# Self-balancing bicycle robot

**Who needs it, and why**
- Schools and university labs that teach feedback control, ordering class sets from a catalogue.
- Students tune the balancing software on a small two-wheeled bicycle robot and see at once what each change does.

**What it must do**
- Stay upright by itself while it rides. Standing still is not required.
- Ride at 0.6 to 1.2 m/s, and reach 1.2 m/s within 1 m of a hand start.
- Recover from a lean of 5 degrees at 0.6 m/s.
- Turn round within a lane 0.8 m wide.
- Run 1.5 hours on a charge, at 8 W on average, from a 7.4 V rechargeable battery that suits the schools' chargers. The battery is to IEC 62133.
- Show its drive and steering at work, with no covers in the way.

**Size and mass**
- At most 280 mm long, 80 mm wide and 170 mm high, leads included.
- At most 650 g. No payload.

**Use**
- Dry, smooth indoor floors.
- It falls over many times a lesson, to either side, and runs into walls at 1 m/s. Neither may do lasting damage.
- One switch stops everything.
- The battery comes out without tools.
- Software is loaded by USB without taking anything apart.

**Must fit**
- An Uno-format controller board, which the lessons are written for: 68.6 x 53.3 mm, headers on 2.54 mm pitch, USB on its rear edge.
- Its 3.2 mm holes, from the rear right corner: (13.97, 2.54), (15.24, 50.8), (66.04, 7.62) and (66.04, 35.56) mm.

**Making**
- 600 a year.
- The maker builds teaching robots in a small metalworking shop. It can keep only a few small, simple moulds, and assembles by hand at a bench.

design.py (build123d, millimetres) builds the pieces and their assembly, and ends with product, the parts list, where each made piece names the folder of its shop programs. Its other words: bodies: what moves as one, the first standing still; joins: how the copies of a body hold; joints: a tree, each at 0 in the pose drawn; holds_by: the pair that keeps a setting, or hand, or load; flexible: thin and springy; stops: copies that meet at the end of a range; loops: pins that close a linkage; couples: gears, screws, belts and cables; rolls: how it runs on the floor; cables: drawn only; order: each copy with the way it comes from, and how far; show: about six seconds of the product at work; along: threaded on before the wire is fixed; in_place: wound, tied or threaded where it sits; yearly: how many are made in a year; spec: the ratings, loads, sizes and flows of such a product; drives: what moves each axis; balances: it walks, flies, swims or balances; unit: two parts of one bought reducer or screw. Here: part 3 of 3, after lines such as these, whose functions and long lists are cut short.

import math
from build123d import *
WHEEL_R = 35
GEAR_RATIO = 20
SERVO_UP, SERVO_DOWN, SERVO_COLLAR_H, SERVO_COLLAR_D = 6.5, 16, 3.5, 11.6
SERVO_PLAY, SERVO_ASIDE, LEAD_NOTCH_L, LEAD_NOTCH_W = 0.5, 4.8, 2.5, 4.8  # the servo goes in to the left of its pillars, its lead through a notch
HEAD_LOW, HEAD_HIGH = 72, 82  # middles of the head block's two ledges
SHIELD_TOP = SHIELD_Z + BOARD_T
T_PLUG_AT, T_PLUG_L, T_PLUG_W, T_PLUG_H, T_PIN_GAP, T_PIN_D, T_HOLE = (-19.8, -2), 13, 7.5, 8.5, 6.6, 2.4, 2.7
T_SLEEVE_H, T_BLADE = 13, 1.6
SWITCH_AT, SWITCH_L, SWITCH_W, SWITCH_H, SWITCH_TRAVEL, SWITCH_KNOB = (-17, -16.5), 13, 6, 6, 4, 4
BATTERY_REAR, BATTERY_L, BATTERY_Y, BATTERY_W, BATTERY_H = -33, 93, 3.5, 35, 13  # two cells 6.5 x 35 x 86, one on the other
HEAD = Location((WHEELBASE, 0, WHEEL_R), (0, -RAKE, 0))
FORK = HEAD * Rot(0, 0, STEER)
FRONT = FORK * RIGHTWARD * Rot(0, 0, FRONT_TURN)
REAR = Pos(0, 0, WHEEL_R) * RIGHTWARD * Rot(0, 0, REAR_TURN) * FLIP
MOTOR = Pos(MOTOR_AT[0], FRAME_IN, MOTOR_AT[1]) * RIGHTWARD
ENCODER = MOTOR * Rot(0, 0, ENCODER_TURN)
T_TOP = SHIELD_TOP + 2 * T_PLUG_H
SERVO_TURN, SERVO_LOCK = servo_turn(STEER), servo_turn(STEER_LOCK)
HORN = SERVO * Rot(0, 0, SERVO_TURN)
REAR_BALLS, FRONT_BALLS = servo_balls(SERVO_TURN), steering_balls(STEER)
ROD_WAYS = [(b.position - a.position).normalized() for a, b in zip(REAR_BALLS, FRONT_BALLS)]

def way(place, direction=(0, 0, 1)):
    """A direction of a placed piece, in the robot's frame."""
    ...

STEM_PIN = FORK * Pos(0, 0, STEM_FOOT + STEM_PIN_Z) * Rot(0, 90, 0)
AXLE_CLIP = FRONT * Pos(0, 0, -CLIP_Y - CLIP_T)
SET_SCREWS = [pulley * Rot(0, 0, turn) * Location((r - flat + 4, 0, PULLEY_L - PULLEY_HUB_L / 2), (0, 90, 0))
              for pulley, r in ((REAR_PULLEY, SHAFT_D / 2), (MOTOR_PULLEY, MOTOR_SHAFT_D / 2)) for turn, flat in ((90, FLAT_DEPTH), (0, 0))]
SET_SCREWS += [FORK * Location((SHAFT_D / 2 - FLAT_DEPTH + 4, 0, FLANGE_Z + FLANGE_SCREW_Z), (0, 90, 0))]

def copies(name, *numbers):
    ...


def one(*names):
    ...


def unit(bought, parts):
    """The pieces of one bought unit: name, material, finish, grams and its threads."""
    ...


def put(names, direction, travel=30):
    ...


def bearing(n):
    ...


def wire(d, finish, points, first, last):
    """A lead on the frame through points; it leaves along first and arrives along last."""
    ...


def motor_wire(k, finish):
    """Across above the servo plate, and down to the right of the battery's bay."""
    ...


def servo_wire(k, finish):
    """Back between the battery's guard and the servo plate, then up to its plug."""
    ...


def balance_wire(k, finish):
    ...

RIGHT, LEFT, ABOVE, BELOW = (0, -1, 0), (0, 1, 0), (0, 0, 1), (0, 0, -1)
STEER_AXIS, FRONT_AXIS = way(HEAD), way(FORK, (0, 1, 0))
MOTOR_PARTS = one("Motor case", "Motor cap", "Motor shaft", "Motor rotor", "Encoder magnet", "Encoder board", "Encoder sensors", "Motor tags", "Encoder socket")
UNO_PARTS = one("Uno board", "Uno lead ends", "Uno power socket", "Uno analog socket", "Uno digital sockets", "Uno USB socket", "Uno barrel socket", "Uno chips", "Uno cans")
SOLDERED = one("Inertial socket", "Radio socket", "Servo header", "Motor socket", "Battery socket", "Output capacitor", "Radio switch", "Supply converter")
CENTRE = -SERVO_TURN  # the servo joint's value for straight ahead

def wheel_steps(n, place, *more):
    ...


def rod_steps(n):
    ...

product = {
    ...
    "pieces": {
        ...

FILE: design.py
        **unit("Arduino Uno R3 controller, ATmega328P, 7 to 12 V", [
            ("Uno board", "FR4", "#1c8a52 plastic", 11.4), ("Uno lead ends", "tin", "tin", 0.6), ("Uno power socket", "PA6", "#c8303a plastic", 0.6), ("Uno analog socket", "PA6", "#3f7fd0 plastic", 0.5), ("Uno digital sockets", "PA6", "black plastic", 1.4),
            ("Uno USB socket", "steel", "nickel", 3.5), ("Uno barrel socket", "PA6", "black plastic", 1.5), ("Uno chips", "epoxy", "black plastic", 4), ("Uno cans", "aluminium", "aluminium", 1.5)]),
        **unit("inertial sensor module GY-521, MPU-6050, 5 V", [
            ("Inertial sensor board", "FR4", "#5a82c8 plastic", 1), ("Inertial sensor chips", "epoxy", "#38383c plastic", 0.2), ("Inertial sensor header", "PA6", "black plastic", 0.5), ("Inertial sensor joints", "tin", "tin", 0.1)]),
        **unit("Bluetooth serial radio module, 5 V, sleeved", [("Radio board", "FR4", "#3d8fc4 plastic", 2.6), ("Radio sleeve", "PVC", "#b4cdec plastic", 0.6), ("Radio header", "PA6", "black plastic", 0.4), ("Radio joints", "tin", "tin", 0.1)]),
        **unit("slide switch SPDT, 13 x 6, 4 mm travel, right angle, 5 A", [("Power switch", "steel", "nickel", 0.8), ("Switch body", "PA6", "black plastic", 0.4), ("Switch knob", "acetal (POM)", "black plastic", 0.2)]),
        **unit("tactile switch 3 x 6, right angle, 50 mA", [("Reset switch", "PA6", "black plastic", 0.15), ("Reset bracket", "steel", "nickel", 0.05), ("Reset button", "PA6", "black plastic", 0.02)]),
        **unit("slide switch SPDT, 8.6 x 3.7, upright, 2.54 mm pitch, 0.3 A", [("Radio switch", "steel", "nickel", 0.5)]),
        **unit("step-up converter, chip and coil, set to 7.5 V, 0.5 A", [("Supply converter", "bonded ferrite", "#34343c plastic", 0.5)]),
        **unit("electrolytic capacitor 220 uF 16 V, 6.3 x 11, leads bent", [("Output capacitor", "aluminium", "#34343c plastic", 0.5)]),
        **unit("T plug, male, for boards, 25 A", [("Battery socket", "PA6", "#b5222a plastic", 2)]),
        **unit("T plug, female, with sleeves, 25 A", [("Battery plug", "PA6", "#b5222a plastic", 2.2), ("Plus sleeve", "PVC", "#d4574a plastic", 0.3), ("Minus sleeve", "PVC", "black plastic", 0.3)]),
        **unit("lithium polymer battery 2S, 7.4 V, 1.9 Ah, with protection board and thermistor", [("Battery", "foil", "#b9b9c0 plastic", 100), ("Balance plug", "PA6", "white plastic", 0.3)]),
        # Hooks and loops part when the battery's tail is lifted, or at a pull of about 25 N
        **unit("self-adhesive hook-and-loop tape, low profile, one pair 18 x 15", [("Hook strip", "PA6", "black plastic", 0.08), ("Loop strip", "PA6 fabric", "black fabric", 0.05)]),
        **unit("self-adhesive felt pad 35 x 75 x 1", [("Felt pad", "felt", "black fabric", 0.6)]),
        **unit("double-sided foam tape 5 x 50 x 2", [("Foam tape", "foam", "black rubber", 0.06)]),
    },
    "bodies": {
        "frame": one("Left plate", "Right plate"),
        "rear wheel": one("Wheel disc", "Tyre", "Hub", "Rear axle", "Rear pulley") + copies("Shim", 1, 2) + copies("Hub screw", 1, 2) + copies("Hub nut", 1, 2) + copies("Set screw", 1, 2) + copies("Bearing inner ring", 1, 2),
        "motor output": one("Motor shaft", "Motor pulley") + copies("Set screw", 3, 4),
        "motor rotor": one("Motor rotor", "Encoder magnet"),
        "fork": one("Fork", "Stem", "Spring pin", "Stem flange", "Steering bar") + ["Shim-3", "Shim-4", "Set screw-5"] + copies("Flange screw", 1, 2, 3, 4) + copies("Bearing inner ring", 3, 4)
        + copies("Bearing outer ring", 5, 6) + copies("Rod ball", 2, 4) + copies("Rod end screw", 2, 4) + copies("Lock nut", 2, 4),
        "front wheel": ["Wheel disc-2", "Tyre-2", "Hub-2", "Front axle-1", "Axle clip-1"] + copies("Hub screw", 3, 4) + copies("Hub nut", 3, 4) + copies("Wheel spacer", 1, 2) + copies("Bearing inner ring", 5, 6),
        "servo arm": one("Servo output", "Servo horn", "Servo bar") + ["Servo screw-5"] + copies("Horn screw", 1, 2, 3, 4) + copies("Rod ball", 1, 3) + copies("Rod end screw", 1, 3) + copies("Lock nut", 1, 3),
        "switch knob": ["Switch knob-1"],
        "right rod": ["Tie rod-1"] + copies("Rod end", 1, 2),
        "left rod": ["Tie rod-2"] + copies("Rod end", 3, 4),
    },

    "joins": [
        *[[f"Bearing outer ring-{n}", seat, "press"] for n, seat in enumerate(["Right plate-1", "Left plate-1", "Head block-1", "Head block-1", "Fork-1", "Fork-1"], 1)],  # also captive by their flanges
        *[["Head block-1", side, "press"] for side in one("Left plate", "Right plate")],  # the standoffs on both sides of it draw the plates against its shoulders
        *[[f"Dowel-{n}", f"Deck bearer-{n}", "press"] for n in (1, 2)],
        *[["Spring pin-1", other, "press"] for other in one("Fork", "Stem")],  # it springs against its holes
        *[[f"Wheel spacer-{n}", "Hub-2", "press"] for n in (1, 2)],  # only until the axle is in
        *[[f"Tyre-{n}", f"Wheel disc-{n}", "press"] for n in (1, 2)],  # stretched on, and keyed by its ribs
        ["Felt pad-1", "Deck-1", "glue"], ["Hook strip-1", "Deck-1", "glue"], ["Loop strip-1", "Battery-1", "glue"],
        *[[f"Foam tape-{n}", other, "glue"] for n in (1, 2) for other in one("Uno board", "Battery guard")],
        *[[f"Tie rod-{(n + 1) // 2}", f"Rod end-{n}", "glue"] for n in (1, 2, 3, 4)],  # thread lock, once the length is set
        *[[name, "Shield-1", "solder"] for name in SOLDERED + one("Shield header pins", "Power switch", "Reset switch")],
        # Plugs, held by their contacts and pulled off by hand
        *[[f"{plug}-1", f"{socket}-1", "press"] for plug, socket in (
            ("Shield header pins", "Uno power socket"), ("Shield header pins", "Uno analog socket"), ("Shield header pins", "Uno digital sockets"), ("Inertial sensor header", "Inertial socket"), ("Radio header", "Radio socket"),
            ("Servo plug", "Servo header"), ("Motor plug", "Motor socket"), ("Encoder plug", "Encoder socket"), ("Battery plug", "Battery socket"))],
    ],
    "joints": [
        {"name": "rear wheel", "type": "hinge", "on": "frame", "moves": "rear wheel", "at": [0, 0, WHEEL_R], "axis": LEFT},
        {"name": "motor output", "type": "hinge", "on": "frame", "moves": "motor output", "at": MOTOR.position, "axis": LEFT},
        {"name": "motor rotor", "type": "hinge", "on": "frame", "moves": "motor rotor", "at": MOTOR.position, "axis": LEFT},
        {"name": "servo", "type": "hinge", "on": "frame", "moves": "servo arm", "at": (HORN * Pos(0, 0, SERVO_UP)).position, "axis": ABOVE, "range": [CENTRE - SERVO_LOCK, CENTRE + SERVO_LOCK]},
        {"name": "steering", "type": "hinge", "on": "frame", "moves": "fork", "at": (HEAD * Pos(0, 0, HEAD_LOW)).position, "axis": STEER_AXIS},  # no stops of its own: the rods and the servo's range keep it within STEER_LOCK each way
        {"name": "front wheel", "type": "hinge", "on": "fork", "moves": "front wheel", "at": FORK.position, "axis": FRONT_AXIS},
        *[{"name": name, "type": "ball", "on": "servo arm", "moves": name, "at": ball.position, "axis": along} for name, ball, along in zip(("right rod", "left rod"), REAR_BALLS, ROD_WAYS)],  # the rod ends tilt 20 degrees, of which 15 are used
        {"name": "power switch", "type": "slide", "on": "frame", "moves": "switch knob", "at": [*SWITCH_AT, SHIELD_TOP + SWITCH_H / 2], "axis": RIGHT, "range": [0, SWITCH_TRAVEL], "holds_by": one("Switch knob", "Power switch")},
    ],
    "stops": [{"joint": "power switch", "at": at, "between": one("Switch knob", "Power switch")} for at in (0, SWITCH_TRAVEL)],
    "loops": [{"between": [name, "fork"], "type": "ball", "at": ball.position} for name, ball in zip(("right rod", "left rod"), FRONT_BALLS)],
    "couples": [
        {"follows": "motor output", "drive": "rear wheel", "between": ["Motor pulley-1", "Rear pulley-1"], "belt": "Belt-1", "ratio": 1},
        {"follows": "motor rotor", "drive": "motor output", "ratio": GEAR_RATIO, "between": ["Motor rotor-1", "Motor shaft-1"], "unit": True},
    ],
    "drives": [
        {"joint": "rear wheel", "by": ["Motor case-1", "Motor rotor-1"], "rated": 0.04, "peak": 0.15, "speed": 3000},
        {"joint": "servo", "by": ["Servo case-1", "Servo output-1"], "rated": 0.1, "peak": 0.3, "speed": 460},
    ],
    "balances": True,  # by steering, and only while it rolls: it has no stand
    "rolls": {"along": [1, 0, 0], "wheels": [["rear wheel", "Tyre-1"], ["front wheel", "Tyre-2"]], "driven_by": "rear wheel"},
    # Battery rail: 7.4 V from the pack, 3 A at most, by the thick leads, T plug, fuse and slide switch; it feeds the motor bridge, the regulator and, through a diode and the step-up converter, the Uno's VIN.
    # Servo rail: 5 V from the shield's step-down regulator, 2 A at most. Logic rail: 5 V from the Uno, 0.2 A, for the encoder, both modules and the bridge's logic.
    # Drive motor: 0.5 A rated, 2.3 A stalled on a full pack, from both channels of the TB6612 in parallel (2.4 A lasting, 4 A in pulses; Uno A1, A2, D11), by the two outer wires of the six-wire harness.
    # A resettable fuse in its lead holds 0.75 A and opens within seconds of a stall, which guards the winding and the 1 A contacts of the encoder's plug. It brakes by shorting the motor.
    # Encoder: 5 V, ground and two channels (Uno D2, D3) by the four inner wires. Servo: 5 V, ground and pulse (D9) by its own three wires.
    # Inertial sensor: I2C and interrupt (D7) through its socket. Radio: serial (D0 by way of the radio switch, and D1 divided to 3.3 V) through its socket. The slide switch is the stop: it cuts both drives.
    "cables": [
        wire(2.8, "#e8452f rubber", [(T_PLUG_AT[0], T_PLUG_AT[1] - T_PIN_GAP / 2, T_TOP + T_SLEEVE_H), (-22.5, -5.2, 149.3), (-29.5, -5, 151), (-37, -4.6, 144.5), (-42.5, -4.1, 134.5), (-45.7, -3.7, 122), (-46.3, -3.3, 110.5), (-44.5, -3, 100.5), (-39.8, -2.8, 94), (BATTERY_REAR, -2.8, 91.3)], ABOVE, (1, 0, 0)),
        wire(2.8, "black rubber", [(T_PLUG_AT[0], T_PLUG_AT[1] + T_PIN_GAP / 2, T_TOP + T_SLEEVE_H), (-22.3, 1.3, 149), (-29, 1.3, 149.7), (-35, 1.3, 142), (-39.8, 1.3, 131), (-43.4, 1.3, 119), (-45, 1.3, 107.5), (-44, 1.3, 98.5), (-39.5, 1.3, 92.8), (BATTERY_REAR, 1.3, 90.5)], ABOVE, (1, 0, 0)),
        *[balance_wire(k, finish) for k, finish in enumerate(("black plastic", "red plastic", "black plastic"))],
        *[motor_wire(k, f"{colour} plastic") for k, colour in enumerate(("brown", "black", "white", "green", "red", "yellow"))],
        *[servo_wire(k, f"{colour} plastic") for k, colour in enumerate(("brown", "red", "orange"))],
    ],
    # The set screws and the motor's two screws go in with thread lock
    "order": [
        {"put": ["Left plate-1"]}, put(bearing(2), LEFT),
        *[{"group": f"bearer {n}", "steps": [{"put": [f"Deck bearer-{n}"]}, put(f"Dowel-{n}", RIGHT)]} for n in (1, 2)], put("@bearer 1", RIGHT), put("@bearer 2", RIGHT),
        put(copies("Cross standoff", 1, 2, 3, 4, 5), RIGHT), put(copies("Screw", *range(1, 8)), LEFT, 12),
        {"group": "head", "steps": [{"put": ["Head block-1"]}, put(bearing(3), -STEER_AXIS), put(bearing(4), STEER_AXIS)]}, put("@head", RIGHT),
        put(MOTOR_PARTS, RIGHT, 40), put(copies("Button screw", 1, 2), LEFT, 12),
        {"group": "right side", "steps": [{"put": ["Right plate-1"]}, put(bearing(1), RIGHT)]}, put("@right side", RIGHT, 50), put(copies("Screw", *range(8, 15)), RIGHT, 12),
        wheel_steps(1, REAR), put("@wheel 1", BELOW, 80), put("Rear axle-1", RIGHT, 50),
        put("Shim-1", LEFT), put("Shim-2", LEFT), put("Rear pulley-1", LEFT), put("Motor pulley-1", LEFT), *[put(f"Set screw-{n}", way(SET_SCREWS[n - 1]), 8) for n in (1, 2, 3, 4)],
        {"put": ["Belt-1"], "in_place": "wound"},  # an endless belt, slid on with the motor's pulley and tensioned in the motor's slots
        wheel_steps(2, FRONT, put("Wheel spacer-1", -FRONT_AXIS, 10), put("Wheel spacer-2", FRONT_AXIS, 10)),
        {"group": "fork", "steps": [  # a rod through the other eye pushes each bearing home
            {"put": ["Fork-1"]}, put(bearing(5), FRONT_AXIS, 12), put(bearing(6), -FRONT_AXIS, 12), put("Stem-1", STEER_AXIS), put("Spring pin-1", way(STEM_PIN), 15), put("Shim-3", STEER_AXIS, 35),
            put("@wheel 2", -STEER_AXIS, 60), put("Front axle-1", -FRONT_AXIS, 45), put("Axle clip-1", way(AXLE_CLIP, (-1, 0, 0)), 10)]},
        put("@fork", -STEER_AXIS, 45), put("Shim-4", STEER_AXIS, 20), put("Stem flange-1", STEER_AXIS, 20), put("Set screw-5", way(SET_SCREWS[4]), 8),
        {"group": "deck", "steps": [
            {"put": ["Deck-1"]}, put(copies("Servo post", 1, 2, 3, 4) + copies("Board post", 1, 2, 3) + copies("Battery post", 1, 2), ABOVE), put(copies("Screw", 15, 16, 17, 18) + copies("Post screw", 1, 2, 3, 4, 5), BELOW, 15)]},
        put("@deck", ABOVE, 60), put(copies("Deck screw", 1, 2), ABOVE, 12), put(one("Hook strip", "Felt pad"), ABOVE),
        {"group": "main board", "steps": [{"put": UNO_PARTS}, put(copies("Foam tape", 1, 2), BELOW, 10), put("Battery guard-1", BELOW, 10)]},
        put("@main board", ABOVE), put(one("Nylon screw", "Small nylon screw", "Shield post"), ABOVE, 20),
        {"group": "servo", "steps": [
            {"put": ["Servo plate-1"]}, put(copies("Servo pillar", 1, 2), ABOVE), put(copies("Servo screw", 1, 2), BELOW, 10), {"put": one("Servo case", "Servo output"), "path": [[0, SERVO_ASIDE, 0], [0, 0, 30]]},
            put(copies("Servo screw", 3, 4), ABOVE, 10), put("Servo horn-1", ABOVE, 10)]},
        put("@servo", ABOVE, 40), put(copies("Screw", 19, 20, 21, 22), ABOVE, 12),
        rod_steps(1), rod_steps(2),
        {"group": "linkage", "steps": [
            {"put": ["Servo bar-1"]}, put("@rod 1", BELOW), put("@rod 2", BELOW), put(copies("Rod end screw", 1, 3), ABOVE, 20), put(copies("Lock nut", 1, 3), BELOW, 10),
            put("Steering bar-1", STEER_AXIS), put(copies("Rod end screw", 2, 4), STEER_AXIS, 20), put(copies("Lock nut", 2, 4), -STEER_AXIS, 10)]},
        put("@linkage", ABOVE), put(copies("Flange screw", 1, 2, 3, 4), STEER_AXIS, 10), put(["Servo screw-5"] + copies("Horn screw", 1, 2, 3, 4), ABOVE, 10),
        {"group": "shield", "steps": [
            {"put": ["Shield-1"]}, put(one("Shield header bars", "Shield header pins"), BELOW, 15), put(SOLDERED, ABOVE, 15), put(one("Power switch", "Switch body", "Switch knob"), ABOVE, 15),
            put(one("Reset switch", "Reset bracket", "Reset button"), ABOVE, 15), put("Module post-1", ABOVE, 15), put("Nylon screw-3", BELOW, 10)]},
        put("@shield", ABOVE), put("Nylon screw-2", ABOVE, 20), put("Motor plug-1", (1, 0, 0), 10), put("Encoder plug-1", way(ENCODER, (1, 0, 0)), 10),
        put(one("Inertial sensor board", "Inertial sensor chips", "Inertial sensor header", "Inertial sensor joints"), ABOVE, 15), put("Nylon screw-4", ABOVE, 10),
        put(one("Radio board", "Radio sleeve", "Radio header", "Radio joints"), ABOVE, 15), put("Servo plug-1", ABOVE, 20),
        {"group": "pack", "steps": [{"put": one("Battery", "Balance plug")}, put("Loop strip-1", BELOW, 10)]},
        {"put": ["@pack"], "path": [[0, 0, 1], [-BATTERY_L - 10, 0, 0]]},  # under the smooth guard; its loops meet the hooks only over the last 15 mm
        put(one("Battery plug", "Plus sleeve", "Minus sleeve"), ABOVE, 15),
    ],
    "show": [
        {"move": {"servo": CENTRE}, "seconds": 0.8},
        {"move": {"servo": CENTRE + 8, "rear wheel": 240}, "seconds": 1, "steady": True},
        {"move": {"servo": CENTRE - 8, "rear wheel": 480}, "seconds": 1, "steady": True},
        {"move": {"servo": CENTRE + SERVO_LOCK - 1, "rear wheel": 720}, "seconds": 1.2, "steady": True},
        {"move": {"servo": CENTRE - 6, "rear wheel": 960}, "seconds": 1.2, "steady": True},
        {"move": {"servo": CENTRE, "rear wheel": 1080}, "seconds": 0.8, "steady": True},
    ],
    "spec": {"size": [240, 76, 140], "grams": 550, "volts": 7.4, "watts": 8, "run_hours": 1.5},
}
